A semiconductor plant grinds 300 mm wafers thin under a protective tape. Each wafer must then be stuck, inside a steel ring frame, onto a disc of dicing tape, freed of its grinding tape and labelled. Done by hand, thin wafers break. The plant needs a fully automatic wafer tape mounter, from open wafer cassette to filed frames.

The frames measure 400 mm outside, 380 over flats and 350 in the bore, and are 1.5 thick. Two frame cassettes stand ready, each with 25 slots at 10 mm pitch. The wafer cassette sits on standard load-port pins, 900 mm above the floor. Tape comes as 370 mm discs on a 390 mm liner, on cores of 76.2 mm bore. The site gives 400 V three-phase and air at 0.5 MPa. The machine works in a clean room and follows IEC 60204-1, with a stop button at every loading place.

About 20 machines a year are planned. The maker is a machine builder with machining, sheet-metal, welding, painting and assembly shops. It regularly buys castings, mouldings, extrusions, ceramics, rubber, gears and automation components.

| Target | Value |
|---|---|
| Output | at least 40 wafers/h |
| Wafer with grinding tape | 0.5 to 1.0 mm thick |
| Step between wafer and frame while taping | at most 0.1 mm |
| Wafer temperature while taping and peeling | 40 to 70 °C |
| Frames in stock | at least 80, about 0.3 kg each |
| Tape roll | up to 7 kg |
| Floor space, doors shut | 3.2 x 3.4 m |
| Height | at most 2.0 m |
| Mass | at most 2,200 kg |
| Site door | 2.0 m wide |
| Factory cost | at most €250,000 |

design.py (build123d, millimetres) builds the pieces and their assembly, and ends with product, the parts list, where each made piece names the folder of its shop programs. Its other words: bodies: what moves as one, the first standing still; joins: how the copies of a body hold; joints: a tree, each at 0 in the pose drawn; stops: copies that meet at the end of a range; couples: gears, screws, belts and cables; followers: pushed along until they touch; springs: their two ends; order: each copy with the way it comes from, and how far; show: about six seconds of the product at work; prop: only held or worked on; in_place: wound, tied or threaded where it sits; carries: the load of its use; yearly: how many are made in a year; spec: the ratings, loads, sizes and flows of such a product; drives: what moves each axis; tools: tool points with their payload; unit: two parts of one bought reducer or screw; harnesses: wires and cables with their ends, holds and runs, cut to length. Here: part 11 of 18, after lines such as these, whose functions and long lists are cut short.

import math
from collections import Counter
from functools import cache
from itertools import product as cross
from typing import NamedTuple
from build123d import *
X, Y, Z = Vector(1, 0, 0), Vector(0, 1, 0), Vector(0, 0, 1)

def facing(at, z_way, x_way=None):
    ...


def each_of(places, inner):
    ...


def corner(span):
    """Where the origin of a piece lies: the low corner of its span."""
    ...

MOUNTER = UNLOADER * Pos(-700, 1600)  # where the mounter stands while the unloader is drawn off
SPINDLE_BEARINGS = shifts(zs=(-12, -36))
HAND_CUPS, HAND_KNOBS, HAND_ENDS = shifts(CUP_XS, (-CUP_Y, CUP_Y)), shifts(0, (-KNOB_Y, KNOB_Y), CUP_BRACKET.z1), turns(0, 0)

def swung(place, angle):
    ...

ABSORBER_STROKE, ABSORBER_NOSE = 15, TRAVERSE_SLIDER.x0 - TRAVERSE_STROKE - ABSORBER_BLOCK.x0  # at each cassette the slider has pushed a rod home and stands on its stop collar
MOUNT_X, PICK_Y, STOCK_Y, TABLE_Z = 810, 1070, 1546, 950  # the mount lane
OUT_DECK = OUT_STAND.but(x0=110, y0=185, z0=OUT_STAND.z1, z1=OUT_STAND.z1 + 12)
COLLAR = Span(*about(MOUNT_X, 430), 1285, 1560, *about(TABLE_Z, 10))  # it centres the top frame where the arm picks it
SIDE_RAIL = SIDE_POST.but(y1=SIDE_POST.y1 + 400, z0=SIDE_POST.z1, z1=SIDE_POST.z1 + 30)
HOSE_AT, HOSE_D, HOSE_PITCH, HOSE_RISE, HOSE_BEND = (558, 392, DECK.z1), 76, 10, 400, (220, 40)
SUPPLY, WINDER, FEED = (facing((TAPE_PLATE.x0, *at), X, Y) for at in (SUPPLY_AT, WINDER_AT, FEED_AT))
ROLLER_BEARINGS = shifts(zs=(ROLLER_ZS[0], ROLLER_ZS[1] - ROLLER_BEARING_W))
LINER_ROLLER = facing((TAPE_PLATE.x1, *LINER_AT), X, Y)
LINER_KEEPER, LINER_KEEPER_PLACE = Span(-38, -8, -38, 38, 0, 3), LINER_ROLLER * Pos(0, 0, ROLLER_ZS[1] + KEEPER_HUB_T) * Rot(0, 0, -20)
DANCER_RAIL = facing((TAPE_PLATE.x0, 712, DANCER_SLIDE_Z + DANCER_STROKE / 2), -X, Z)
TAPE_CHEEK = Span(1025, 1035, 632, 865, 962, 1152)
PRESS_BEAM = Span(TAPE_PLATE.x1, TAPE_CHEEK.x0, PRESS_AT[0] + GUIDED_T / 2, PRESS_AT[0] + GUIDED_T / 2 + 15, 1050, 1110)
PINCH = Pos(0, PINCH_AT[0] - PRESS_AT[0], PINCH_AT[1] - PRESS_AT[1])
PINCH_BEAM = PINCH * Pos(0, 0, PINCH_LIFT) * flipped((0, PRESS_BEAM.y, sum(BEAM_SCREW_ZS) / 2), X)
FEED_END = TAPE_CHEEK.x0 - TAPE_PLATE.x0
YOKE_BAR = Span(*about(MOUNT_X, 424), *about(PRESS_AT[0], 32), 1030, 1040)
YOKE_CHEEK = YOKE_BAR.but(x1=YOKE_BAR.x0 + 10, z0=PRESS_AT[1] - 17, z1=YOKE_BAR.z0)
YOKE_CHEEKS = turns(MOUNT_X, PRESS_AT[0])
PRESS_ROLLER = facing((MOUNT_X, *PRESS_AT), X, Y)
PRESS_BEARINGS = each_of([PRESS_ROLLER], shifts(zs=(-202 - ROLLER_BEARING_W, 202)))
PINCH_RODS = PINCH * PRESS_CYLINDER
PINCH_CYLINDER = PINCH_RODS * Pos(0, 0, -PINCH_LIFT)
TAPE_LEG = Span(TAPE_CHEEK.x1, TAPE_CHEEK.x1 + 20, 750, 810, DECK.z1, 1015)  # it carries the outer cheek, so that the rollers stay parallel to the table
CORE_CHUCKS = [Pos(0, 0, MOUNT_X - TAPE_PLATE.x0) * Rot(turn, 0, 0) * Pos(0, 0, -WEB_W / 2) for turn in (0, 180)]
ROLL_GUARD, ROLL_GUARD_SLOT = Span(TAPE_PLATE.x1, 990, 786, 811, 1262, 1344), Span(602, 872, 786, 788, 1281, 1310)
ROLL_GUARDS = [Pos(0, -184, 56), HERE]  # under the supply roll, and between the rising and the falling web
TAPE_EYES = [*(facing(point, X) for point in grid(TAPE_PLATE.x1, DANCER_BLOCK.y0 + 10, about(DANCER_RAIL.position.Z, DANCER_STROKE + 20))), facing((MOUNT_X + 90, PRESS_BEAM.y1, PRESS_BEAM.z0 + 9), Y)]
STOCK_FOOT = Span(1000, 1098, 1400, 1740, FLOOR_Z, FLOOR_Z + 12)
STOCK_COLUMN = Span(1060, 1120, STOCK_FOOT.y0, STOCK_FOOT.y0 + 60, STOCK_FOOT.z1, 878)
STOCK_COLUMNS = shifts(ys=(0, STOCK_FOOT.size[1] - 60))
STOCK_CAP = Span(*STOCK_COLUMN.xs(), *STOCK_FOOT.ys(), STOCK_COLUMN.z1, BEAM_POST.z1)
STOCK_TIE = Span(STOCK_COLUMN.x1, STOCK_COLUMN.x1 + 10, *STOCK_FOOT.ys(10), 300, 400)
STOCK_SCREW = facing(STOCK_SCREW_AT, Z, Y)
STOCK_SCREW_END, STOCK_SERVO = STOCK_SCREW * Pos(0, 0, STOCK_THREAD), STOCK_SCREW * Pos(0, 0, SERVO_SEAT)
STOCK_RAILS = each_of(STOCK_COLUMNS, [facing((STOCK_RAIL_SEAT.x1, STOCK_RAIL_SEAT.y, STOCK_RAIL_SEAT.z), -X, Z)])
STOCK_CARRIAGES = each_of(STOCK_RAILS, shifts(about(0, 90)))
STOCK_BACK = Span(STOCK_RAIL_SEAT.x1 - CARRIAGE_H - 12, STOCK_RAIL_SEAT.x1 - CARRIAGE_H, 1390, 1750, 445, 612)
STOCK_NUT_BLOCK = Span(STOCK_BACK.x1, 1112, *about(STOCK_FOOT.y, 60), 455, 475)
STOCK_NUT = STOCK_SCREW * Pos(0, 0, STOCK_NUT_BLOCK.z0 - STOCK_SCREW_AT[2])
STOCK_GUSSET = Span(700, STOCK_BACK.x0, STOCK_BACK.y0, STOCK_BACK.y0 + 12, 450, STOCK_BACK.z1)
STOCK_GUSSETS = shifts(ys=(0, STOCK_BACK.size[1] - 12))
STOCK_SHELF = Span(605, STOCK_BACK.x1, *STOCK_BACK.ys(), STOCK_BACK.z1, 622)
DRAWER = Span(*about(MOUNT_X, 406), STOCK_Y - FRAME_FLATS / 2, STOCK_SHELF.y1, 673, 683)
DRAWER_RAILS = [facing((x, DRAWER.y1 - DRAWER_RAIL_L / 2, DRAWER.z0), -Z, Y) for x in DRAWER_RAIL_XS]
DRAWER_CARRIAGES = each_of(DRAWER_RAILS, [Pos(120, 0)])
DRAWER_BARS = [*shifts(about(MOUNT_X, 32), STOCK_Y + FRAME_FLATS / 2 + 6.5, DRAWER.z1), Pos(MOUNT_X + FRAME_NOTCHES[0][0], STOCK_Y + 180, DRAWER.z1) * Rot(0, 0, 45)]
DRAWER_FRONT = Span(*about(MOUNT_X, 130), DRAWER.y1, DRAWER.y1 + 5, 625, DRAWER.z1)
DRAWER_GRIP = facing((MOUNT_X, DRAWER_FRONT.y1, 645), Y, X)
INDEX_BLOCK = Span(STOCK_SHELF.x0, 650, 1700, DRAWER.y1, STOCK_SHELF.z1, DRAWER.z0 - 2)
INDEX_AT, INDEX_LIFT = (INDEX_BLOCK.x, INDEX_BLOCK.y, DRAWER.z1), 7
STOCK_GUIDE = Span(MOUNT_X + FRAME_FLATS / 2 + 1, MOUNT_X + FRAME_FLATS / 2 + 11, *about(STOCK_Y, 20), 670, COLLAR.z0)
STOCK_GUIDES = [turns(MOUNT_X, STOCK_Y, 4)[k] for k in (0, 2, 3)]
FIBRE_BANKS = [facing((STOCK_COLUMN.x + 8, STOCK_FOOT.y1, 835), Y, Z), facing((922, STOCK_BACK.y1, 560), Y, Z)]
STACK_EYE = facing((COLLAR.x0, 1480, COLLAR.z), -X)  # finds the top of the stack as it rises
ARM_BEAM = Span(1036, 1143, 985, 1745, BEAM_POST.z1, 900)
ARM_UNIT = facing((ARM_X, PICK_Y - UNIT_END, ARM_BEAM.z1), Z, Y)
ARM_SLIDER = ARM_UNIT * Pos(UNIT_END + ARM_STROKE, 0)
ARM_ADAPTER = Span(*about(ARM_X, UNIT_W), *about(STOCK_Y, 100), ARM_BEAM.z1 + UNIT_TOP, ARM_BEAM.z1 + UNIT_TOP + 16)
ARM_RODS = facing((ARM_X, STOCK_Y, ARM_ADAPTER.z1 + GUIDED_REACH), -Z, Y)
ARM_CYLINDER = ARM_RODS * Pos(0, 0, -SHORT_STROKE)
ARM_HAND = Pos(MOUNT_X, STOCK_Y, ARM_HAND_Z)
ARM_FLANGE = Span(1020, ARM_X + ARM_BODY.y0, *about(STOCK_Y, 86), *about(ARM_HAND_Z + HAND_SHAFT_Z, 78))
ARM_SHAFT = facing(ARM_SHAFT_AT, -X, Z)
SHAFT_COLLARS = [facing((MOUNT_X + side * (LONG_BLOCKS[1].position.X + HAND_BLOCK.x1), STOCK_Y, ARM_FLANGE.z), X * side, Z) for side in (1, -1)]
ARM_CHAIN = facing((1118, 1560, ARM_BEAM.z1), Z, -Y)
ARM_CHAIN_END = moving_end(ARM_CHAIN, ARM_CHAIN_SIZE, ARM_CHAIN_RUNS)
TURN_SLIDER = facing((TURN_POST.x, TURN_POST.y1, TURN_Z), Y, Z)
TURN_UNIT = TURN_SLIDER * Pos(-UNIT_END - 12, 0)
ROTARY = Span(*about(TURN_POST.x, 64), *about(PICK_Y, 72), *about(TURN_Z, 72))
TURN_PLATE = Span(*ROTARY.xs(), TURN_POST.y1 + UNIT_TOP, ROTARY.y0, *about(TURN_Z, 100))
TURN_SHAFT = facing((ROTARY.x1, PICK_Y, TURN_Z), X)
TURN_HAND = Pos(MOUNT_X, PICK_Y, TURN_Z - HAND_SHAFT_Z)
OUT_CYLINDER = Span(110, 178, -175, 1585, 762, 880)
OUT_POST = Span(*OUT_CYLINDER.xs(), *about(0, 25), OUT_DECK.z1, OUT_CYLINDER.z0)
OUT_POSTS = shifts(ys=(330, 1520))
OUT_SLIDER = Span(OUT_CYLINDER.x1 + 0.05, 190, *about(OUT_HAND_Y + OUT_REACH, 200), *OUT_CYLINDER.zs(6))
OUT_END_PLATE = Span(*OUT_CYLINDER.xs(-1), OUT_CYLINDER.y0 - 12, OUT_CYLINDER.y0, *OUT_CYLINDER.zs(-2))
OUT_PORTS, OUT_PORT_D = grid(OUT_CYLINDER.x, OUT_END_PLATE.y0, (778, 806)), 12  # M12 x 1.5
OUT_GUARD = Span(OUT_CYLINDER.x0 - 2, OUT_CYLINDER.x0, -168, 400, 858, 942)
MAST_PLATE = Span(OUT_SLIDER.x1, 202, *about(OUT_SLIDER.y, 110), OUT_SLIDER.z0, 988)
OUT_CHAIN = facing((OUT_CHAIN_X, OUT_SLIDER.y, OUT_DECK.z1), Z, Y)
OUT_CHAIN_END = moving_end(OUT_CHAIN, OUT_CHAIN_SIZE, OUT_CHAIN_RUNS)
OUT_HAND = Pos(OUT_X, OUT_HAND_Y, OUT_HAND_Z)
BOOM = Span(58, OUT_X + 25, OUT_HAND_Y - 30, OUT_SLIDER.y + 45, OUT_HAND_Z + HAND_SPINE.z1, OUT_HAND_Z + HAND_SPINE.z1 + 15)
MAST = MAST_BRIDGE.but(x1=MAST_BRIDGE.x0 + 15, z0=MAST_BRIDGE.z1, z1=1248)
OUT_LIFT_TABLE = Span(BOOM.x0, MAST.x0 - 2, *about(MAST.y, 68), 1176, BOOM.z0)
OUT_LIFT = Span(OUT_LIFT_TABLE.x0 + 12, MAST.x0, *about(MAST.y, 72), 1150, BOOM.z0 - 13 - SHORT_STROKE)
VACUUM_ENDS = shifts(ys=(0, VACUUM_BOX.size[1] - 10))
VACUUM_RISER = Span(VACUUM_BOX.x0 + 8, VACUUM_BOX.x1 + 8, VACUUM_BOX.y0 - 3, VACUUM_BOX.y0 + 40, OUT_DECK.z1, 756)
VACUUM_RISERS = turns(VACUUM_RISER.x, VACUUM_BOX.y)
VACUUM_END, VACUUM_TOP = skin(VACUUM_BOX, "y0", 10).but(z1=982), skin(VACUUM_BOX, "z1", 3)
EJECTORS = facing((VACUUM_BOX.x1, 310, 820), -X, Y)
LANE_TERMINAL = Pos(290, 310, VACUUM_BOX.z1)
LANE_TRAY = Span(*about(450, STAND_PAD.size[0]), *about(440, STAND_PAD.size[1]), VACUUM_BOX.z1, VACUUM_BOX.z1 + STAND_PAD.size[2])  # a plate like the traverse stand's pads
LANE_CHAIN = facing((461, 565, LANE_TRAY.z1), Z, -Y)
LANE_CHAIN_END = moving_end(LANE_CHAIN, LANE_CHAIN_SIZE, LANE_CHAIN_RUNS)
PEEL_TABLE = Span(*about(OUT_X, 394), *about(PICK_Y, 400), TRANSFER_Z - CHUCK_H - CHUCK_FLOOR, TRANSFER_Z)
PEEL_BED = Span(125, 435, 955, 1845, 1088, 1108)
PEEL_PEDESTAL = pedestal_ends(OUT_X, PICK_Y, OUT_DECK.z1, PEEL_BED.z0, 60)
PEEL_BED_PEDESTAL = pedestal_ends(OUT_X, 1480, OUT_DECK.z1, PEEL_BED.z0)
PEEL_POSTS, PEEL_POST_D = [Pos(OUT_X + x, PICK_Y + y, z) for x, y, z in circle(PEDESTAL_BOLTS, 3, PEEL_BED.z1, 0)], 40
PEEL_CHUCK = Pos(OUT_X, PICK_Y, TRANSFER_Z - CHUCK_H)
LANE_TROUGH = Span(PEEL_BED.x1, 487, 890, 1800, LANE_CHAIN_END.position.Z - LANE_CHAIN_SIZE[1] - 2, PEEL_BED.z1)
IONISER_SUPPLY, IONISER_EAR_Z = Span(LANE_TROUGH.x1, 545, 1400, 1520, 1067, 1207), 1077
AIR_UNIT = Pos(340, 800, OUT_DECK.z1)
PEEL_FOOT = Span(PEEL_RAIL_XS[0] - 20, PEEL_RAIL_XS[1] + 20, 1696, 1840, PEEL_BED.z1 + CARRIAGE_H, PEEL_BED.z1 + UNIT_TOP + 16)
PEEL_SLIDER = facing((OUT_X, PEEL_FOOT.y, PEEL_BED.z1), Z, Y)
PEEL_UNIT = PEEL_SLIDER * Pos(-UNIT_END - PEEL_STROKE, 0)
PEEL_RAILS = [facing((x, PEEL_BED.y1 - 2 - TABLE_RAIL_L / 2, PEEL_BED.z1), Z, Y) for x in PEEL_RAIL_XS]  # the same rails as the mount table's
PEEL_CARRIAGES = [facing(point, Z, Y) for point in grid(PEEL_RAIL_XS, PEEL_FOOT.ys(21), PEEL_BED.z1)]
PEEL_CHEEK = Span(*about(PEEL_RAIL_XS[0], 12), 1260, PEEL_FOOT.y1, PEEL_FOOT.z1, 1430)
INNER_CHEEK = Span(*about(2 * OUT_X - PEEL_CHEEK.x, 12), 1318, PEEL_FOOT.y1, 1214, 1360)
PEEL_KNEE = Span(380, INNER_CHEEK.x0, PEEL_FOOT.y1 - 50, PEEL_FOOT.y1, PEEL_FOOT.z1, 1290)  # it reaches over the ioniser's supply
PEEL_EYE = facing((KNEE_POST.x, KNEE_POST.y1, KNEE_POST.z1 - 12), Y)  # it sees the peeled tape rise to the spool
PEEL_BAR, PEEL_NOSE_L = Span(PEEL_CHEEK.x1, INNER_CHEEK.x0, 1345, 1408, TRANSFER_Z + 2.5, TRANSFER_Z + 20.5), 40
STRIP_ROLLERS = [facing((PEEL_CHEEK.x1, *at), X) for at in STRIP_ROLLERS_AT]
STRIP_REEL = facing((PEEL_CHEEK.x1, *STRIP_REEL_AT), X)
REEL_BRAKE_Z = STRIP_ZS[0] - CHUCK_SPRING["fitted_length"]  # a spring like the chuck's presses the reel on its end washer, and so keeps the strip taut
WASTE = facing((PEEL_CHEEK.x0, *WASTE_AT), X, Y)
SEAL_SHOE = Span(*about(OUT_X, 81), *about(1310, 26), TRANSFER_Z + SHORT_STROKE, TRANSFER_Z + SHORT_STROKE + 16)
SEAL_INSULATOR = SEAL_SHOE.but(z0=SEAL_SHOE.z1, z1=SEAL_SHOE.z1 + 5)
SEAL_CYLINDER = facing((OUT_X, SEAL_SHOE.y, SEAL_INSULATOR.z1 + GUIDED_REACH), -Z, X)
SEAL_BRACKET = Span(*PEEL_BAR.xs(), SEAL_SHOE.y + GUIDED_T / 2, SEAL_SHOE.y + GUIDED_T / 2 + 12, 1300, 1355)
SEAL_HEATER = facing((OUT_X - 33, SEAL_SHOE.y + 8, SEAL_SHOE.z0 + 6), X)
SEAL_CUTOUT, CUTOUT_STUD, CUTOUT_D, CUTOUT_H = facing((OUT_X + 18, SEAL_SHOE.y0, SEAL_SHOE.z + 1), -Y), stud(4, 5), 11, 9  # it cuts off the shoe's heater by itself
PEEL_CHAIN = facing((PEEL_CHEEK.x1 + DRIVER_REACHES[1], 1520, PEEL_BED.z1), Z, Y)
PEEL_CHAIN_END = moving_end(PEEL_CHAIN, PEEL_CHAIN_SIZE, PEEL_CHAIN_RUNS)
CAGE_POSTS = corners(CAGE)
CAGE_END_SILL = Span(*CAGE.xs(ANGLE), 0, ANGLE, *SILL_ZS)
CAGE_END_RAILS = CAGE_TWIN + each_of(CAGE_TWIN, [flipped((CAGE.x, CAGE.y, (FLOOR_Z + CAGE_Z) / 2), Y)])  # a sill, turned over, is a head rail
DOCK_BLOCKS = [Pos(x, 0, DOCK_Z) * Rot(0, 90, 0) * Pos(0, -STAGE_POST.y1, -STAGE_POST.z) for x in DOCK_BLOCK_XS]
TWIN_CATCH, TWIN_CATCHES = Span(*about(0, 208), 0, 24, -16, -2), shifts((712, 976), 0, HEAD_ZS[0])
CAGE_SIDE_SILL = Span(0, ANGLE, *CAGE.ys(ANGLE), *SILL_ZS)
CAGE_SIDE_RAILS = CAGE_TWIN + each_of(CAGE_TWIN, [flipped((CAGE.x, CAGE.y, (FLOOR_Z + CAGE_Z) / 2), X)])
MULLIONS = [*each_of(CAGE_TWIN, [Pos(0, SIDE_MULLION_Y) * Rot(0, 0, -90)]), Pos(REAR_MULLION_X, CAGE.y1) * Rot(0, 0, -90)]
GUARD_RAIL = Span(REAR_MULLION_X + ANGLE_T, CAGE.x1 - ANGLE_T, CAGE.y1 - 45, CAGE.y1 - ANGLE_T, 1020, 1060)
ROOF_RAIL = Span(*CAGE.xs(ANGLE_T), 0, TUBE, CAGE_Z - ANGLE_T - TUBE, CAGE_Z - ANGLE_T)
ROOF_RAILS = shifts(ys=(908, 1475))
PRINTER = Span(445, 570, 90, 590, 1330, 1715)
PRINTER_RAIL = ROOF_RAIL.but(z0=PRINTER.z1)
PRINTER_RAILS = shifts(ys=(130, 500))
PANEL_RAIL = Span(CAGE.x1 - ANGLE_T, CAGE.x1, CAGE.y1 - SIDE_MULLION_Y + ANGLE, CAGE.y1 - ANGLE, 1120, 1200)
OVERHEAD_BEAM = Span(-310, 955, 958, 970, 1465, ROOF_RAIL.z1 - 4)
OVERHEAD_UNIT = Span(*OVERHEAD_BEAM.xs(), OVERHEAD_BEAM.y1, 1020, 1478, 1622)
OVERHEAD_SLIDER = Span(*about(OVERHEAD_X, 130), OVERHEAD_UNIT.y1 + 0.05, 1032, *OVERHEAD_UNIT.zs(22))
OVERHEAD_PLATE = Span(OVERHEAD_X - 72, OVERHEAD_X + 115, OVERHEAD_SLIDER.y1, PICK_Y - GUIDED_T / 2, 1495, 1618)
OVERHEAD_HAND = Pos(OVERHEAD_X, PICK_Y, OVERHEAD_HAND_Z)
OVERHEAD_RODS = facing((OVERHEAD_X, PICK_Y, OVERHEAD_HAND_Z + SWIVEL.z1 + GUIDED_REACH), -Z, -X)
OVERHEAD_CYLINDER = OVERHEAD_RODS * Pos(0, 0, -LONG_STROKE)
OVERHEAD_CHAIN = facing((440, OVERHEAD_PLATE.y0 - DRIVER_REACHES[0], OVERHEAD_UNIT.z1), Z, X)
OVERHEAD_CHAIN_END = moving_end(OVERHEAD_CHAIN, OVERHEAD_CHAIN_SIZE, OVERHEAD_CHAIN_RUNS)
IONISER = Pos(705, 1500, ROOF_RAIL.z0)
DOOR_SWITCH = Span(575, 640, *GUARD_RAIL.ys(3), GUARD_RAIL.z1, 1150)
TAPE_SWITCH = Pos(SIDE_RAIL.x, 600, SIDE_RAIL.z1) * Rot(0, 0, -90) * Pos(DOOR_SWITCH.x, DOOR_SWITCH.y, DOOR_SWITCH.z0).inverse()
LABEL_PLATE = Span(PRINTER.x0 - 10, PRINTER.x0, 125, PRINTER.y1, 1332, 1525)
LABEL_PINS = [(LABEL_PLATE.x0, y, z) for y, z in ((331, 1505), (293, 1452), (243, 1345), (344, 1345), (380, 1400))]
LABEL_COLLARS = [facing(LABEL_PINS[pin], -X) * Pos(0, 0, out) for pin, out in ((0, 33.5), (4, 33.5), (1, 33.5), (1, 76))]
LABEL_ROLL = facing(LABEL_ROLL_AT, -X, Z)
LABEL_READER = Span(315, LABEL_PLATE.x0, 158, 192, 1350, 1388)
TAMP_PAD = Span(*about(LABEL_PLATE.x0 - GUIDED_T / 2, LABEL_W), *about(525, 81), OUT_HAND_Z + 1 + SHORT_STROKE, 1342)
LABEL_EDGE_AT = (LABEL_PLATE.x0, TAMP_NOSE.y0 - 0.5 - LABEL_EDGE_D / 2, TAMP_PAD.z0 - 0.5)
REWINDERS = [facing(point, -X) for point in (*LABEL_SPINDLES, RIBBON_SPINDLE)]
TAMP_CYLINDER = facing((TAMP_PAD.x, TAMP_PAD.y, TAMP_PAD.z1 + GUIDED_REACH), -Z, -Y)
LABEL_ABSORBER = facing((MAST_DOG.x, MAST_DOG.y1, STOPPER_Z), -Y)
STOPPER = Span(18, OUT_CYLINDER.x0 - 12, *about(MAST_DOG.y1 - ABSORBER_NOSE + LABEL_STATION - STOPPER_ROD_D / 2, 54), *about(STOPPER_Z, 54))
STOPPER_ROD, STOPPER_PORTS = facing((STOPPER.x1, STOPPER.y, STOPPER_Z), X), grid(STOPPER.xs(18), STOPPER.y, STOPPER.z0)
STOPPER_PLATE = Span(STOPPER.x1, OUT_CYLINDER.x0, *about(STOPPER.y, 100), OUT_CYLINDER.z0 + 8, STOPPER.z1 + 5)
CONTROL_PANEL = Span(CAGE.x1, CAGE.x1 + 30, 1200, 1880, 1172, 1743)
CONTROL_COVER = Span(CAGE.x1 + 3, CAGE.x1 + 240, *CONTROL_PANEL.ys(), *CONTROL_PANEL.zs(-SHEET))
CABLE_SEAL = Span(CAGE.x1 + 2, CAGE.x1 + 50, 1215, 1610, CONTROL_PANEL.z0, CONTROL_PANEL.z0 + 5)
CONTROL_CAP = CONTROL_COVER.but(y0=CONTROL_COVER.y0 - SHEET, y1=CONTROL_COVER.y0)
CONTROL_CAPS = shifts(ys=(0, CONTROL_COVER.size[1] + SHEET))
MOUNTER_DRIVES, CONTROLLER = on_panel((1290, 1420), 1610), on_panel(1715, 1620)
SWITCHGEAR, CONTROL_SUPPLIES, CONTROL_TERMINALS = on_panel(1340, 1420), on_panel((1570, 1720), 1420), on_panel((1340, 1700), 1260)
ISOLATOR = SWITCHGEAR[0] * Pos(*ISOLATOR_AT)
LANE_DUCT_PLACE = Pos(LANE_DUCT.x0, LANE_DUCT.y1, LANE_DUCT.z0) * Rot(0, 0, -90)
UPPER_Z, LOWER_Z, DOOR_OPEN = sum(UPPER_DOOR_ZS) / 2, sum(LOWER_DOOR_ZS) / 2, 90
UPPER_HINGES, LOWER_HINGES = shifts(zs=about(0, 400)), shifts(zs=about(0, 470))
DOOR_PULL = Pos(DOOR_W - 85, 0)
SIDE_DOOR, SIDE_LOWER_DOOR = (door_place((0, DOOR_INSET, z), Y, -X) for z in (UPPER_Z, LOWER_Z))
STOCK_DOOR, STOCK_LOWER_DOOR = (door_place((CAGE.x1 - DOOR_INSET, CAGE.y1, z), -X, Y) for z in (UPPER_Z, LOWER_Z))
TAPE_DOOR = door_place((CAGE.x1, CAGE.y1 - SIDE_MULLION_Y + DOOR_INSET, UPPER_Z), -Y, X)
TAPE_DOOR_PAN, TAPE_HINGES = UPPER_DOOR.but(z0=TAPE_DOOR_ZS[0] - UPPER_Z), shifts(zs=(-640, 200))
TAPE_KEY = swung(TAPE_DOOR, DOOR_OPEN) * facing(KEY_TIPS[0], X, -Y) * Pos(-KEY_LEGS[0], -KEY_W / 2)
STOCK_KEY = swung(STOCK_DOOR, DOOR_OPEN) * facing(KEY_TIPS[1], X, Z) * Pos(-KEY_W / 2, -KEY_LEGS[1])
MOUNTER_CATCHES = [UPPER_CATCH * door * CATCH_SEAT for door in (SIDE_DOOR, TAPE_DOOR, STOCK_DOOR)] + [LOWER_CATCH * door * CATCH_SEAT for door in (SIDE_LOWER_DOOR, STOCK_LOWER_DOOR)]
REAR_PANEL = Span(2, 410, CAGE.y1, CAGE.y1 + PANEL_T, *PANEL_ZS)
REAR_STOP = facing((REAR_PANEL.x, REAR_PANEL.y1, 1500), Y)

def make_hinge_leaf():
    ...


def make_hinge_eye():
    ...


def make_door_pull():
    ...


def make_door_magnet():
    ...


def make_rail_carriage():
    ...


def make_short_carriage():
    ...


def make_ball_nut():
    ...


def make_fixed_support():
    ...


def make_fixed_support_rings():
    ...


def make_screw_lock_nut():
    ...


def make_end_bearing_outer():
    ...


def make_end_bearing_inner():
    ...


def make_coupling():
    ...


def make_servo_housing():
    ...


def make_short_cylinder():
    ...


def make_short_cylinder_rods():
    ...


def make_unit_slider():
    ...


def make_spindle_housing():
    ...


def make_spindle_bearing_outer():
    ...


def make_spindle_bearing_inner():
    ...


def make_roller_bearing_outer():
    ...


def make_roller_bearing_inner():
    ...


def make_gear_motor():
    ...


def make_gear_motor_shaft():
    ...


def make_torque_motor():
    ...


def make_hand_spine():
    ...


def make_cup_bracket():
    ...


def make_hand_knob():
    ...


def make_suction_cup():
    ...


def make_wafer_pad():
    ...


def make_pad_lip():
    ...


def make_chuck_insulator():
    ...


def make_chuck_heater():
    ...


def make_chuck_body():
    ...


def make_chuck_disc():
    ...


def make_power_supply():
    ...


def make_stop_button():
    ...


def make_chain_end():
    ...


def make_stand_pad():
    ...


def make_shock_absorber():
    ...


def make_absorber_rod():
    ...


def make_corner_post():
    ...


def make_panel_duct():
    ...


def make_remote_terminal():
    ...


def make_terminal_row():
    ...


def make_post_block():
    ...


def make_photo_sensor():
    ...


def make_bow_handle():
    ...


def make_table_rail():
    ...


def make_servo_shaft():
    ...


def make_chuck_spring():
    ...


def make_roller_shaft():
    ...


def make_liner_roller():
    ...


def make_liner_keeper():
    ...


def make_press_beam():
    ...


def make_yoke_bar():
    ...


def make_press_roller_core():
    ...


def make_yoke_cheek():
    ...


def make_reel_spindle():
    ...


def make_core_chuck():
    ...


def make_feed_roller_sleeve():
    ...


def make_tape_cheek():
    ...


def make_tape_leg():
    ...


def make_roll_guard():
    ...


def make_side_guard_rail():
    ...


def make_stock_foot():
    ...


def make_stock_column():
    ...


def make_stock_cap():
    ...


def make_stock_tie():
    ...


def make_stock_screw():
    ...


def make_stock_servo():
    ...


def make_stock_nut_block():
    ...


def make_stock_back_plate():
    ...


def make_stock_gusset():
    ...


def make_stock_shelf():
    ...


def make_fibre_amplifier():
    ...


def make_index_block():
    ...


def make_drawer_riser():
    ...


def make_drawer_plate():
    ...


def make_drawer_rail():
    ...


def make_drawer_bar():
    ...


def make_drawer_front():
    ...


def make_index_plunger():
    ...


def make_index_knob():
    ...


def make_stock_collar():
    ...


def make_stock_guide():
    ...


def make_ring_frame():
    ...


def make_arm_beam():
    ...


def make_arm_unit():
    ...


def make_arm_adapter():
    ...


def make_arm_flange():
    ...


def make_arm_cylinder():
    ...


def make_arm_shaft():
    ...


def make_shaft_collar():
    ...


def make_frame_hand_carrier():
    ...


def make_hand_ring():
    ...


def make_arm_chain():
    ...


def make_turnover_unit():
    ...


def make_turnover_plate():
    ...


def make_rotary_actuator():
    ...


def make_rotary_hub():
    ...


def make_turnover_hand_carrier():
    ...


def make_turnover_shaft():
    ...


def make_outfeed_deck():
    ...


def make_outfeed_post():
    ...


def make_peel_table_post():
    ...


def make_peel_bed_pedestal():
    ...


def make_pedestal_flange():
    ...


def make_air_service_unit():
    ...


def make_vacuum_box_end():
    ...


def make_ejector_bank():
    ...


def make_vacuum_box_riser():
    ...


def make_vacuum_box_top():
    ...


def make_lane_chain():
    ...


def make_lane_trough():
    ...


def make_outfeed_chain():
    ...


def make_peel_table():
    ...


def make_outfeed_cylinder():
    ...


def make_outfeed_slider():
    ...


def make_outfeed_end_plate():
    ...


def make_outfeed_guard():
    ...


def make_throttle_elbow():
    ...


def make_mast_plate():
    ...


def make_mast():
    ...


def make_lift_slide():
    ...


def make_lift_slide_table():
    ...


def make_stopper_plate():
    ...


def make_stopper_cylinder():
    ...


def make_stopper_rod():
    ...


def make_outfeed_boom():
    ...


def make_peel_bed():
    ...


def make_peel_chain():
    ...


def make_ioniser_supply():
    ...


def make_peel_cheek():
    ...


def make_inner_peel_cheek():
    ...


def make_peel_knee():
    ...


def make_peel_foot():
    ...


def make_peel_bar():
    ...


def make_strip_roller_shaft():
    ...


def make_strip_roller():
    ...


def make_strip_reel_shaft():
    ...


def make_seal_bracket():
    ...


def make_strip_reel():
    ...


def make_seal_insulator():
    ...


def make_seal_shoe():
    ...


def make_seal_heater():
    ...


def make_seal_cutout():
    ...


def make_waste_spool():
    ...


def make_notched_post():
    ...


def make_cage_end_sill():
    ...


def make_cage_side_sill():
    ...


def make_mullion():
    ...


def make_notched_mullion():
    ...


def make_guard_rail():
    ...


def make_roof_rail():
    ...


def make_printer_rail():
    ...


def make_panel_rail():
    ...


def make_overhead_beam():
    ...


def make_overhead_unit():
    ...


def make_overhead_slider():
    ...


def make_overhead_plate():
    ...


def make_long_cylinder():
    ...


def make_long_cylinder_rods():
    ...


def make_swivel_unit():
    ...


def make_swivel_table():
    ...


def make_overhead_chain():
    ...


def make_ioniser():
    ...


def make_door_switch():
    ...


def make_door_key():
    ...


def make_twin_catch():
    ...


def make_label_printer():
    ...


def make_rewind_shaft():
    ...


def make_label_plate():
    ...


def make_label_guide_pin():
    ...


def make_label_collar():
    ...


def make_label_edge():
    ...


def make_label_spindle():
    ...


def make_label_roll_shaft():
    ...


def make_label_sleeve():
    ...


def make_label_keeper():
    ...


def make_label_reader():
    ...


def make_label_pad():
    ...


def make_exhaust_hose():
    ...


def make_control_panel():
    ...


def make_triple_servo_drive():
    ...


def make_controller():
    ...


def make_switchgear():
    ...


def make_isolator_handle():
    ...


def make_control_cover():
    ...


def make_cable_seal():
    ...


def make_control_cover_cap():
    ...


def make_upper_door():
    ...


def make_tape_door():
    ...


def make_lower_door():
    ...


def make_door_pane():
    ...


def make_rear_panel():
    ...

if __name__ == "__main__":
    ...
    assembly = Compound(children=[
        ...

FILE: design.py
        MOUNTER * SUPPLY * make_gear_motor_shaft(),  # Gear motor shaft-1
        MOUNTER * SUPPLY * make_reel_spindle(),  # Reel spindle-1
        MOUNTER * WINDER * make_spindle_housing(),  # Spindle housing-2
        *[MOUNTER * place * make_spindle_bearing_outer() for place in each_of([WINDER], SPINDLE_BEARINGS)],  # Spindle bearing outer
        *[MOUNTER * place * make_spindle_bearing_inner() for place in each_of([WINDER], SPINDLE_BEARINGS)],  # Spindle bearing inner
        MOUNTER * WINDER * make_torque_motor(),  # Torque motor-1
        MOUNTER * WINDER * make_gear_motor_shaft(),  # Gear motor shaft-2
        MOUNTER * WINDER * make_reel_spindle(),  # Reel spindle-2
        *[MOUNTER * place * make_core_chuck() for place in each_of([SUPPLY], CORE_CHUCKS)],  # Core chuck
        MOUNTER * FEED * make_spindle_housing(),  # Spindle housing-3
        *[MOUNTER * place * make_spindle_bearing_outer() for place in each_of([FEED], SPINDLE_BEARINGS)],  # Spindle bearing outer
        *[MOUNTER * place * make_spindle_bearing_inner() for place in each_of([FEED], SPINDLE_BEARINGS)],  # Spindle bearing inner
        MOUNTER * FEED * make_gear_motor(),  # Gear motor-2
        MOUNTER * FEED * make_gear_motor_shaft(),  # Gear motor shaft-3
        MOUNTER * FEED * make_reel_spindle(),  # Reel spindle-3
        MOUNTER * FEED * make_feed_roller_sleeve(),  # Feed roller sleeve-1
        MOUNTER * FEED * Pos(0, 0, FEED_END) * make_roller_bearing_inner(),  # Roller bearing inner-15
        MOUNTER * FEED * Pos(0, 0, FEED_END) * make_roller_bearing_outer(),  # Roller bearing outer-15
        MOUNTER * corner(TAPE_LEG) * make_tape_leg(),  # Tape leg-1
        MOUNTER * PINCH_BEAM * corner(PRESS_BEAM) * make_press_beam(),  # Press beam-2
        MOUNTER * PINCH * corner(YOKE_BAR) * make_yoke_bar(),  # Yoke bar-2
        MOUNTER * PINCH * PRESS_ROLLER * make_press_roller_core(),  # Press roller core-2
        *[MOUNTER * PINCH * place * make_roller_bearing_inner() for place in PRESS_BEARINGS],  # Roller bearing inner
        *[MOUNTER * PINCH * place * make_roller_bearing_outer() for place in PRESS_BEARINGS],  # Roller bearing outer
        *[MOUNTER * PINCH * place * corner(YOKE_CHEEK) * make_yoke_cheek() for place in YOKE_CHEEKS],  # Yoke cheek
        MOUNTER * corner(TAPE_CHEEK) * make_tape_cheek(),  # Tape cheek-1
        *[MOUNTER * place * corner(ROLL_GUARD) * make_roll_guard() for place in ROLL_GUARDS],  # Roll guard
        MOUNTER * LINER_ROLLER * make_roller_shaft(),  # Roller shaft-7
        MOUNTER * LINER_ROLLER * make_liner_roller(),  # Liner roller-1
        *[MOUNTER * LINER_ROLLER * place * make_roller_bearing_outer() for place in ROLLER_BEARINGS],  # Roller bearing outer
        *[MOUNTER * LINER_ROLLER * place * make_roller_bearing_inner() for place in ROLLER_BEARINGS],  # Roller bearing inner
        MOUNTER * LINER_KEEPER_PLACE * make_liner_keeper(),  # Liner keeper-1
        MOUNTER * corner(SIDE_RAIL) * make_side_guard_rail(),  # Side guard rail-1
        MOUNTER * corner(STOCK_FOOT) * make_stock_foot(),  # Stock foot-1
        *[MOUNTER * place * corner(STOCK_COLUMN) * make_stock_column() for place in STOCK_COLUMNS],  # Stock column
        MOUNTER * corner(STOCK_CAP) * make_stock_cap(),  # Stock cap-1
        MOUNTER * corner(STOCK_TIE) * make_stock_tie(),  # Stock tie-1
        *[MOUNTER * place * make_short_carriage() for place in STOCK_CARRIAGES],  # Short carriage
        MOUNTER * STOCK_SCREW_END * make_end_bearing_outer(),  # End bearing outer-3
        MOUNTER * STOCK_SCREW_END * make_end_bearing_inner(),  # End bearing inner-3
        MOUNTER * STOCK_SCREW * make_servo_housing(),  # Servo housing-2
        MOUNTER * STOCK_SCREW * make_fixed_support(),  # Fixed support-3
        MOUNTER * STOCK_SCREW * make_fixed_support_rings(),  # Fixed support rings-3
        MOUNTER * STOCK_SCREW * make_stock_screw(),  # Stock screw-1
        MOUNTER * STOCK_NUT * make_ball_nut(),  # Ball nut-3
        MOUNTER * corner(STOCK_NUT_BLOCK) * make_stock_nut_block(),  # Stock nut block-1
        MOUNTER * STOCK_SCREW * make_screw_lock_nut(),  # Screw lock nut-3
        MOUNTER * STOCK_SCREW * make_coupling(),  # Coupling-2
        MOUNTER * STOCK_SERVO * make_stock_servo(),  # Stock servo-1
        MOUNTER * STOCK_SERVO * make_servo_shaft(),  # Servo shaft-2
        MOUNTER * corner(STOCK_BACK) * make_stock_back_plate(),  # Stock back plate-1
        *[MOUNTER * place * corner(STOCK_GUSSET) * make_stock_gusset() for place in STOCK_GUSSETS],  # Stock gusset
        MOUNTER * corner(STOCK_SHELF) * make_stock_shelf(),  # Stock shelf-1
        MOUNTER * FIBRE_BANKS[0] * make_fibre_amplifier(),  # Fibre amplifier-1
        MOUNTER * FIBRE_BANKS[1] * make_fibre_amplifier(),  # Fibre amplifier-2
        MOUNTER * corner(INDEX_BLOCK) * make_index_block(),  # Index block-1
        *[MOUNTER * place * make_drawer_riser() for place in DRAWER_CARRIAGES],  # Drawer riser
        MOUNTER * corner(DRAWER) * make_drawer_plate(),  # Drawer plate-1
        *[MOUNTER * place * make_drawer_rail() for place in DRAWER_RAILS],  # Drawer rail
        MOUNTER * DANCER_RAIL * make_drawer_rail(),  # Drawer rail-3
        *[MOUNTER * place * make_rail_carriage() for place in DRAWER_CARRIAGES],  # Rail carriage
        *[MOUNTER * place * make_drawer_bar() for place in DRAWER_BARS],  # Drawer bar
        MOUNTER * corner(DRAWER_FRONT) * make_drawer_front(),  # Drawer front-1
        MOUNTER * DRAWER_GRIP * make_bow_handle(),  # Bow handle-3

        MOUNTER * Pos(*INDEX_AT) * make_index_plunger(),  # Index plunger-1
        MOUNTER * Pos(*INDEX_AT) * make_index_knob(),  # Index knob-1
        MOUNTER * corner(COLLAR) * make_stock_collar(),  # Stock collar-1
        *[MOUNTER * place * make_photo_sensor() for place in (*TAPE_EYES, STACK_EYE)],
        *[MOUNTER * place * corner(STOCK_GUIDE) * make_stock_guide() for place in STOCK_GUIDES],  # Stock guide
        MOUNTER * Pos(MOUNT_X, STOCK_Y, DRAWER.z1) * make_ring_frame(),  # Ring frame-1
        MOUNTER * corner(ARM_BEAM) * make_arm_beam(),  # Arm beam-1
        MOUNTER * ARM_UNIT * make_arm_unit(),  # Arm unit-1
        MOUNTER * ARM_SLIDER * make_unit_slider(),  # Unit slider-1
        MOUNTER * corner(ARM_ADAPTER) * make_arm_adapter(),  # Arm adapter-1
        MOUNTER * ARM_CYLINDER * make_arm_cylinder(),  # Arm cylinder-1
        MOUNTER * corner(ARM_FLANGE) * make_arm_flange(),  # Arm flange-1
        MOUNTER * ARM_SHAFT * make_arm_shaft(),  # Arm shaft-1
        *[MOUNTER * place * make_shaft_collar() for place in SHAFT_COLLARS],  # Shaft collar
        MOUNTER * ARM_HAND * make_hand_spine(),  # Hand spine-1
        *[MOUNTER * place * make_cup_bracket() for place in each_of([ARM_HAND], HAND_ENDS)],  # Cup bracket
        *[MOUNTER * place * make_hand_knob() for place in each_of([ARM_HAND], HAND_KNOBS)],  # Hand knob
        *[MOUNTER * place * make_suction_cup() for place in each_of([ARM_HAND], HAND_CUPS)],  # Suction cup
        MOUNTER * ARM_HAND * make_frame_hand_carrier(),  # Frame hand carrier-1
        MOUNTER * ARM_HAND * make_hand_ring(),  # Hand ring-1
        MOUNTER * ARM_CHAIN * make_arm_chain(),  # Arm chain-1
        MOUNTER * ARM_CHAIN_END * make_chain_end(),  # Chain end-2
        MOUNTER * TURN_UNIT * make_turnover_unit(),  # Turnover unit-1
        MOUNTER * TURN_SLIDER * make_unit_slider(),  # Unit slider-2
        MOUNTER * corner(TURN_PLATE) * make_turnover_plate(),  # Turnover plate-1
        MOUNTER * corner(ROTARY) * make_rotary_actuator(),  # Rotary actuator-1
        MOUNTER * TURN_SHAFT * make_rotary_hub(),  # Rotary hub-1
        MOUNTER * TURN_HAND * make_hand_spine(),  # Hand spine-2
        *[MOUNTER * place * make_cup_bracket() for place in each_of([TURN_HAND], HAND_ENDS)],  # Cup bracket
        *[MOUNTER * place * make_hand_knob() for place in each_of([TURN_HAND], HAND_KNOBS)],  # Hand knob
        *[MOUNTER * place * make_suction_cup() for place in each_of([TURN_HAND], HAND_CUPS)],  # Suction cup
        MOUNTER * TURN_HAND * make_wafer_pad(),  # Wafer pad-1
        MOUNTER * TURN_HAND * make_pad_lip(),  # Pad lip-1
        MOUNTER * TURN_HAND * make_turnover_hand_carrier(),  # Turnover hand carrier-1
        MOUNTER * TURN_SHAFT * make_turnover_shaft(),  # Turnover shaft-1
        MOUNTER * corner(OUT_DECK) * make_outfeed_deck(),  # Outfeed deck-1
        *[MOUNTER * place * corner(OUT_POST) * make_outfeed_post() for place in OUT_POSTS],  # Outfeed post
        *[MOUNTER * place * make_peel_table_post() for place in PEEL_POSTS],  # Peel table post
        *[MOUNTER * place * make_peel_bed_pedestal() for place in (PEEL_BED_PEDESTAL[0], PEEL_PEDESTAL[0])],  # Peel bed pedestal
        *[MOUNTER * place * make_pedestal_flange() for place in [PEEL_PEDESTAL[1], PEEL_BED_PEDESTAL[1]]],  # Pedestal flange
        MOUNTER * AIR_UNIT * make_air_service_unit(),  # Air service unit-1
        *[MOUNTER * place * corner(VACUUM_END) * make_vacuum_box_end() for place in VACUUM_ENDS],  # Vacuum box end
        MOUNTER * EJECTORS * make_ejector_bank(),  # Ejector bank-1
        *[MOUNTER * place * corner(VACUUM_RISER) * make_vacuum_box_riser() for place in VACUUM_RISERS],  # Vacuum box riser
        MOUNTER * corner(VACUUM_TOP) * make_vacuum_box_top(),  # Vacuum box top-1
        MOUNTER * LANE_TERMINAL * make_remote_terminal(),  # Remote terminal-1
        MOUNTER * LANE_CHAIN * make_lane_chain(),  # Lane chain-1
        MOUNTER * corner(LANE_TRAY) * make_stand_pad(),  # Stand pad-3
        MOUNTER * corner(LANE_TROUGH) * make_lane_trough(),  # Lane trough-1
        MOUNTER * OUT_CHAIN * make_outfeed_chain(),  # Outfeed chain-1
        MOUNTER * OUT_CHAIN_END * make_chain_end(),  # Chain end-3
        MOUNTER * corner(PEEL_TABLE) * make_peel_table(),  # Peel table-1
        MOUNTER * PEEL_CHUCK * make_chuck_insulator(),  # Chuck insulator-2
        MOUNTER * PEEL_CHUCK * make_chuck_heater(),  # Chuck heater-2
        MOUNTER * PEEL_CHUCK * make_chuck_body(),  # Chuck body-2
        MOUNTER * PEEL_CHUCK * make_chuck_disc(),  # Chuck disc-2
        MOUNTER * corner(OUT_CYLINDER) * make_outfeed_cylinder(),  # Outfeed cylinder-1
        MOUNTER * corner(OUT_SLIDER) * make_outfeed_slider(),  # Outfeed slider-1
        MOUNTER * corner(OUT_END_PLATE) * make_outfeed_end_plate(),  # Outfeed end plate-1
        MOUNTER * corner(OUT_GUARD) * make_outfeed_guard(),  # Outfeed guard-1
        *[MOUNTER * place * make_throttle_elbow() for place in [facing(point, -Y, X) for point in OUT_PORTS]],  # Throttle elbow
        MOUNTER * corner(MAST_PLATE) * make_mast_plate(),  # Mast plate-1
        MOUNTER * corner(MAST) * make_mast(),  # Mast-1
        MOUNTER * LABEL_ABSORBER * make_shock_absorber(),  # Shock absorber-3
        MOUNTER * LABEL_ABSORBER * Pos(0, 0, ABSORBER_STROKE) * make_absorber_rod(),  # Absorber rod-3
        MOUNTER * corner(STOPPER_PLATE) * make_stopper_plate(),  # Stopper plate-1
        MOUNTER * corner(STOPPER) * make_stopper_cylinder(),  # Stopper cylinder-1
        MOUNTER * STOPPER_ROD * make_stopper_rod(),  # Stopper rod-1
        MOUNTER * corner(OUT_LIFT) * make_lift_slide(),  # Lift slide-1
        MOUNTER * corner(OUT_LIFT_TABLE) * make_lift_slide_table(),  # Lift slide table-1
        MOUNTER * OUT_HAND * make_hand_spine(),  # Hand spine-3
        *[MOUNTER * place * make_cup_bracket() for place in each_of([OUT_HAND], HAND_ENDS)],  # Cup bracket
        *[MOUNTER * place * make_hand_knob() for place in each_of([OUT_HAND], HAND_KNOBS)],  # Hand knob
        *[MOUNTER * place * make_suction_cup() for place in each_of([OUT_HAND], HAND_CUPS)],  # Suction cup
        MOUNTER * corner(BOOM) * make_outfeed_boom(),  # Outfeed boom-1
        MOUNTER * corner(PEEL_BED) * make_peel_bed(),  # Peel bed-1
        MOUNTER * PEEL_UNIT * make_arm_unit(),  # Arm unit-2
        *[MOUNTER * place * make_table_rail() for place in PEEL_RAILS + STOCK_RAILS],  # Table rail
        *[MOUNTER * place * make_short_carriage() for place in PEEL_CARRIAGES],  # Short carriage
        MOUNTER * PEEL_CHAIN * make_peel_chain(),  # Peel chain-1
        MOUNTER * PEEL_CHAIN_END * make_chain_end(),  # Chain end-4
        MOUNTER * PEEL_SLIDER * make_unit_slider(),  # Unit slider-3
        MOUNTER * corner(IONISER_SUPPLY) * make_ioniser_supply(),  # Ioniser supply-1
        MOUNTER * corner(PEEL_CHEEK) * make_peel_cheek(),  # Peel cheek-1
        MOUNTER * corner(INNER_CHEEK) * make_inner_peel_cheek(),  # Inner peel cheek-1
        MOUNTER * corner(PEEL_KNEE) * make_peel_knee(),  # Peel knee-1
        MOUNTER * corner(PEEL_FOOT) * make_peel_foot(),  # Peel foot-1
        MOUNTER * corner(PEEL_BAR) * make_peel_bar(),  # Peel bar-1
        *[MOUNTER * place * make_strip_roller_shaft() for place in STRIP_ROLLERS],  # Strip roller shaft
        *[MOUNTER * place * make_strip_roller() for place in STRIP_ROLLERS],  # Strip roller
        MOUNTER * STRIP_REEL * make_strip_reel_shaft(),  # Strip reel shaft-1
        MOUNTER * corner(SEAL_BRACKET) * make_seal_bracket(),  # Seal bracket-1
        MOUNTER * STRIP_REEL * Pos(0, 0, REEL_BRAKE_Z) * make_chuck_spring(),  # Chuck spring-4
        MOUNTER * STRIP_REEL * make_strip_reel(),  # Strip reel-1
        MOUNTER * SEAL_CYLINDER * make_short_cylinder(),  # Short cylinder-2
        MOUNTER * SEAL_CYLINDER * make_short_cylinder_rods(),  # Short cylinder rods-2
        MOUNTER * corner(SEAL_INSULATOR) * make_seal_insulator(),  # Seal insulator-1
        MOUNTER * corner(SEAL_SHOE) * make_seal_shoe(),  # Seal shoe-1
        MOUNTER * SEAL_HEATER * make_seal_heater(),  # Seal heater-1
        MOUNTER * SEAL_CUTOUT * make_seal_cutout(),  # Seal thermostat-1
        MOUNTER * WASTE * make_spindle_housing(),  # Spindle housing-4
        *[MOUNTER * place * make_spindle_bearing_outer() for place in each_of([WASTE], SPINDLE_BEARINGS)],  # Spindle bearing outer
        *[MOUNTER * place * make_spindle_bearing_inner() for place in each_of([WASTE], SPINDLE_BEARINGS)],  # Spindle bearing inner
        MOUNTER * WASTE * make_torque_motor(),  # Torque motor-2
        MOUNTER * WASTE * make_gear_motor_shaft(),  # Gear motor shaft-4
        MOUNTER * WASTE * make_waste_spool(),  # Waste spool-1
        *[MOUNTER * place * make_notched_post() for place in CAGE_POSTS[:1]],  # Notched post
        *[MOUNTER * place * make_corner_post() for place in CAGE_POSTS[1:]],  # Corner post
        *[MOUNTER * place * corner(CAGE_END_SILL) * make_cage_end_sill() for place in CAGE_END_RAILS],  # Cage end sill
        *[MOUNTER * place * make_post_block() for place in DOCK_BLOCKS],  # Post block
        *[MOUNTER * place * corner(CAGE_SIDE_SILL) * make_cage_side_sill() for place in CAGE_SIDE_RAILS],  # Cage side sill
        *[MOUNTER * place * make_mullion() for place in MULLIONS[::2]],  # Mullion
        MOUNTER * MULLIONS[1] * make_notched_mullion(),  # Notched mullion-1
        MOUNTER * corner(GUARD_RAIL) * make_guard_rail(),  # Guard rail-1
        *[MOUNTER * place * corner(ROOF_RAIL) * make_roof_rail() for place in ROOF_RAILS],  # Roof rail
        *[MOUNTER * place * corner(PRINTER_RAIL) * make_printer_rail() for place in PRINTER_RAILS],  # Printer rail
        MOUNTER * corner(PANEL_RAIL) * make_panel_rail(),  # Panel rail-1
        MOUNTER * corner(OVERHEAD_BEAM) * make_overhead_beam(),  # Overhead beam-1
        *[MOUNTER * place * make_hinge_leaf() for place in each_of([SIDE_DOOR], UPPER_HINGES)],  # Hinge leaf
        *[MOUNTER * place * make_hinge_leaf() for place in each_of([SIDE_LOWER_DOOR], LOWER_HINGES)],  # Hinge leaf
        *[MOUNTER * place * make_hinge_leaf() for place in each_of([TAPE_DOOR], TAPE_HINGES)],  # Hinge leaf
        *[MOUNTER * place * make_hinge_leaf() for place in each_of([STOCK_DOOR], UPPER_HINGES)],  # Hinge leaf
        *[MOUNTER * place * make_hinge_leaf() for place in each_of([STOCK_LOWER_DOOR], LOWER_HINGES)],  # Hinge leaf
        MOUNTER * corner(OVERHEAD_UNIT) * make_overhead_unit(),  # Overhead unit-1
        MOUNTER * corner(OVERHEAD_SLIDER) * make_overhead_slider(),  # Overhead slider-1
        MOUNTER * corner(OVERHEAD_PLATE) * make_overhead_plate(),  # Overhead plate-1
        MOUNTER * OVERHEAD_CYLINDER * make_long_cylinder(),  # Long cylinder-1
        MOUNTER * OVERHEAD_RODS * make_long_cylinder_rods(),  # Long cylinder rods-1
        MOUNTER * OVERHEAD_HAND * make_hand_spine(),  # Hand spine-4
        *[MOUNTER * place * make_cup_bracket() for place in each_of([OVERHEAD_HAND], HAND_ENDS)],  # Cup bracket
        *[MOUNTER * place * make_hand_knob() for place in each_of([OVERHEAD_HAND], HAND_KNOBS)],  # Hand knob
        *[MOUNTER * place * make_suction_cup() for place in each_of([OVERHEAD_HAND], HAND_CUPS)],  # Suction cup
        MOUNTER * OVERHEAD_HAND * make_wafer_pad(),  # Wafer pad-2
        MOUNTER * OVERHEAD_HAND * make_pad_lip(),  # Pad lip-2
        MOUNTER * OVERHEAD_HAND * make_swivel_unit(),  # Swivel unit-1
        MOUNTER * OVERHEAD_HAND * make_swivel_table(),  # Swivel table-1
        MOUNTER * OVERHEAD_CHAIN * make_overhead_chain(),  # Overhead chain-1
        MOUNTER * OVERHEAD_CHAIN_END * make_chain_end(),  # Chain end-5
        MOUNTER * LANE_CHAIN_END * make_chain_end(),  # Chain end-6
        MOUNTER * PEEL_EYE * make_photo_sensor(),
        MOUNTER * IONISER * make_ioniser(),  # Ioniser-1
        MOUNTER * corner(DOOR_SWITCH) * make_door_switch(),  # Door switch-1
        MOUNTER * TAPE_SWITCH * corner(DOOR_SWITCH) * make_door_switch(),  # Door switch-2
        MOUNTER * corner(PRINTER) * make_label_printer(),  # Label printer-1
        MOUNTER * corner(LABEL_PLATE) * make_label_plate(),  # Label plate-1
        *[MOUNTER * place * make_label_guide_pin() for place in [facing(point, -X) for point in LABEL_PINS]],  # Label guide pin
        *[MOUNTER * place * make_label_collar() for place in LABEL_COLLARS],  # Label collar
        *[MOUNTER * place * make_label_spindle() for place in REWINDERS],  # Label spindle
        MOUNTER * LABEL_ROLL * make_label_roll_shaft(),  # Label roll shaft-1
        MOUNTER * LABEL_ROLL * make_label_sleeve(),  # Label sleeve-1
        *[MOUNTER * place * make_rewind_shaft() for place in REWINDERS],  # Rewind shaft
        MOUNTER * LABEL_ROLL * Rot(0, 0, -14) * make_label_keeper(),  # Label keeper-1
        MOUNTER * corner(LABEL_READER) * make_label_reader(),  # Label reader-1
        MOUNTER * TAMP_CYLINDER * make_short_cylinder(),  # Short cylinder-3
        MOUNTER * TAMP_CYLINDER * make_short_cylinder_rods(),  # Short cylinder rods-3
        MOUNTER * PINCH_CYLINDER * make_short_cylinder(),  # Short cylinder-4
        MOUNTER * PINCH_RODS * make_short_cylinder_rods(),  # Short cylinder rods-4
        MOUNTER * ARM_RODS * make_short_cylinder_rods(),  # Short cylinder rods-5
        MOUNTER * corner(TAMP_PAD) * make_label_pad(),  # Label pad-1
        MOUNTER * facing(LABEL_EDGE_AT, -X, Z) * make_label_edge(),  # Label edge-1
        MOUNTER * Pos(*HOSE_AT) * make_exhaust_hose(),  # Exhaust hose-1
        MOUNTER * LANE_DUCT_PLACE * make_panel_duct(),  # Panel duct-2
        MOUNTER * corner(CONTROL_PANEL) * make_control_panel(),  # Control panel-1
        *[MOUNTER * place * make_triple_servo_drive() for place in MOUNTER_DRIVES],  # Triple servo drive
        *[MOUNTER * place * make_power_supply() for place in CONTROL_SUPPLIES],  # Power supply
        *[MOUNTER * place * make_terminal_row() for place in CONTROL_TERMINALS],  # Terminal row
        *[MOUNTER * place * make_controller() for place in CONTROLLER],  # Controller
        *[MOUNTER * place * make_switchgear() for place in SWITCHGEAR],  # Switchgear
        MOUNTER * corner(CONTROL_COVER) * make_control_cover(),  # Control cover-1
        MOUNTER * corner(CABLE_SEAL) * make_cable_seal(),  # Cable seal-1
        MOUNTER * ISOLATOR * make_isolator_handle(),  # Isolator handle-1
        *[MOUNTER * place * corner(CONTROL_CAP) * make_control_cover_cap() for place in CONTROL_CAPS],  # Control cover cap
        *[MOUNTER * place * make_door_magnet() for place in MOUNTER_CATCHES],  # Door magnet
        *[MOUNTER * place * make_hinge_eye() for place in each_of([SIDE_DOOR], UPPER_HINGES)],  # Hinge eye
        MOUNTER * SIDE_DOOR * make_upper_door(),  # Upper door-1
        MOUNTER * SIDE_DOOR * DOOR_PULL * make_door_pull(),  # Door pull-3
        MOUNTER * SIDE_DOOR * make_door_pane(),  # Door pane-1
        *[MOUNTER * place * make_hinge_eye() for place in each_of([SIDE_LOWER_DOOR], LOWER_HINGES)],  # Hinge eye
        MOUNTER * SIDE_LOWER_DOOR * make_lower_door(),  # Lower door-1
        MOUNTER * SIDE_LOWER_DOOR * DOOR_PULL * make_door_pull(),  # Door pull-4
        *[MOUNTER * place * make_hinge_eye() for place in each_of([swung(TAPE_DOOR, DOOR_OPEN)], TAPE_HINGES)],  # Hinge eye
        MOUNTER * swung(TAPE_DOOR, DOOR_OPEN) * make_tape_door(),  # Tape door-1
        MOUNTER * swung(TAPE_DOOR, DOOR_OPEN) * DOOR_PULL * make_door_pull(),  # Door pull-5
        MOUNTER * swung(TAPE_DOOR, DOOR_OPEN) * make_door_pane(),  # Door pane-2
        *[MOUNTER * place * make_hinge_eye() for place in each_of([swung(STOCK_DOOR, DOOR_OPEN)], UPPER_HINGES)],  # Hinge eye
        MOUNTER * swung(STOCK_DOOR, DOOR_OPEN) * make_upper_door(),  # Upper door-2
        *[MOUNTER * place * make_door_key() for place in (TAPE_KEY, STOCK_KEY)],  # Door key

        *[MOUNTER * place * make_twin_catch() for place in TWIN_CATCHES],  # Twin catch
        MOUNTER * swung(STOCK_DOOR, DOOR_OPEN) * DOOR_PULL * make_door_pull(),  # Door pull-6
        MOUNTER * swung(STOCK_DOOR, DOOR_OPEN) * make_door_pane(),  # Door pane-3
        *[MOUNTER * place * make_hinge_eye() for place in each_of([swung(STOCK_LOWER_DOOR, DOOR_OPEN)], LOWER_HINGES)],  # Hinge eye
        MOUNTER * swung(STOCK_LOWER_DOOR, DOOR_OPEN) * make_lower_door(),  # Lower door-2
        MOUNTER * swung(STOCK_LOWER_DOOR, DOOR_OPEN) * DOOR_PULL * make_door_pull(),  # Door pull-7
        MOUNTER * corner(REAR_PANEL) * make_rear_panel(),  # Rear panel-1
        MOUNTER * REAR_STOP * make_stop_button(),  # Stop button-2
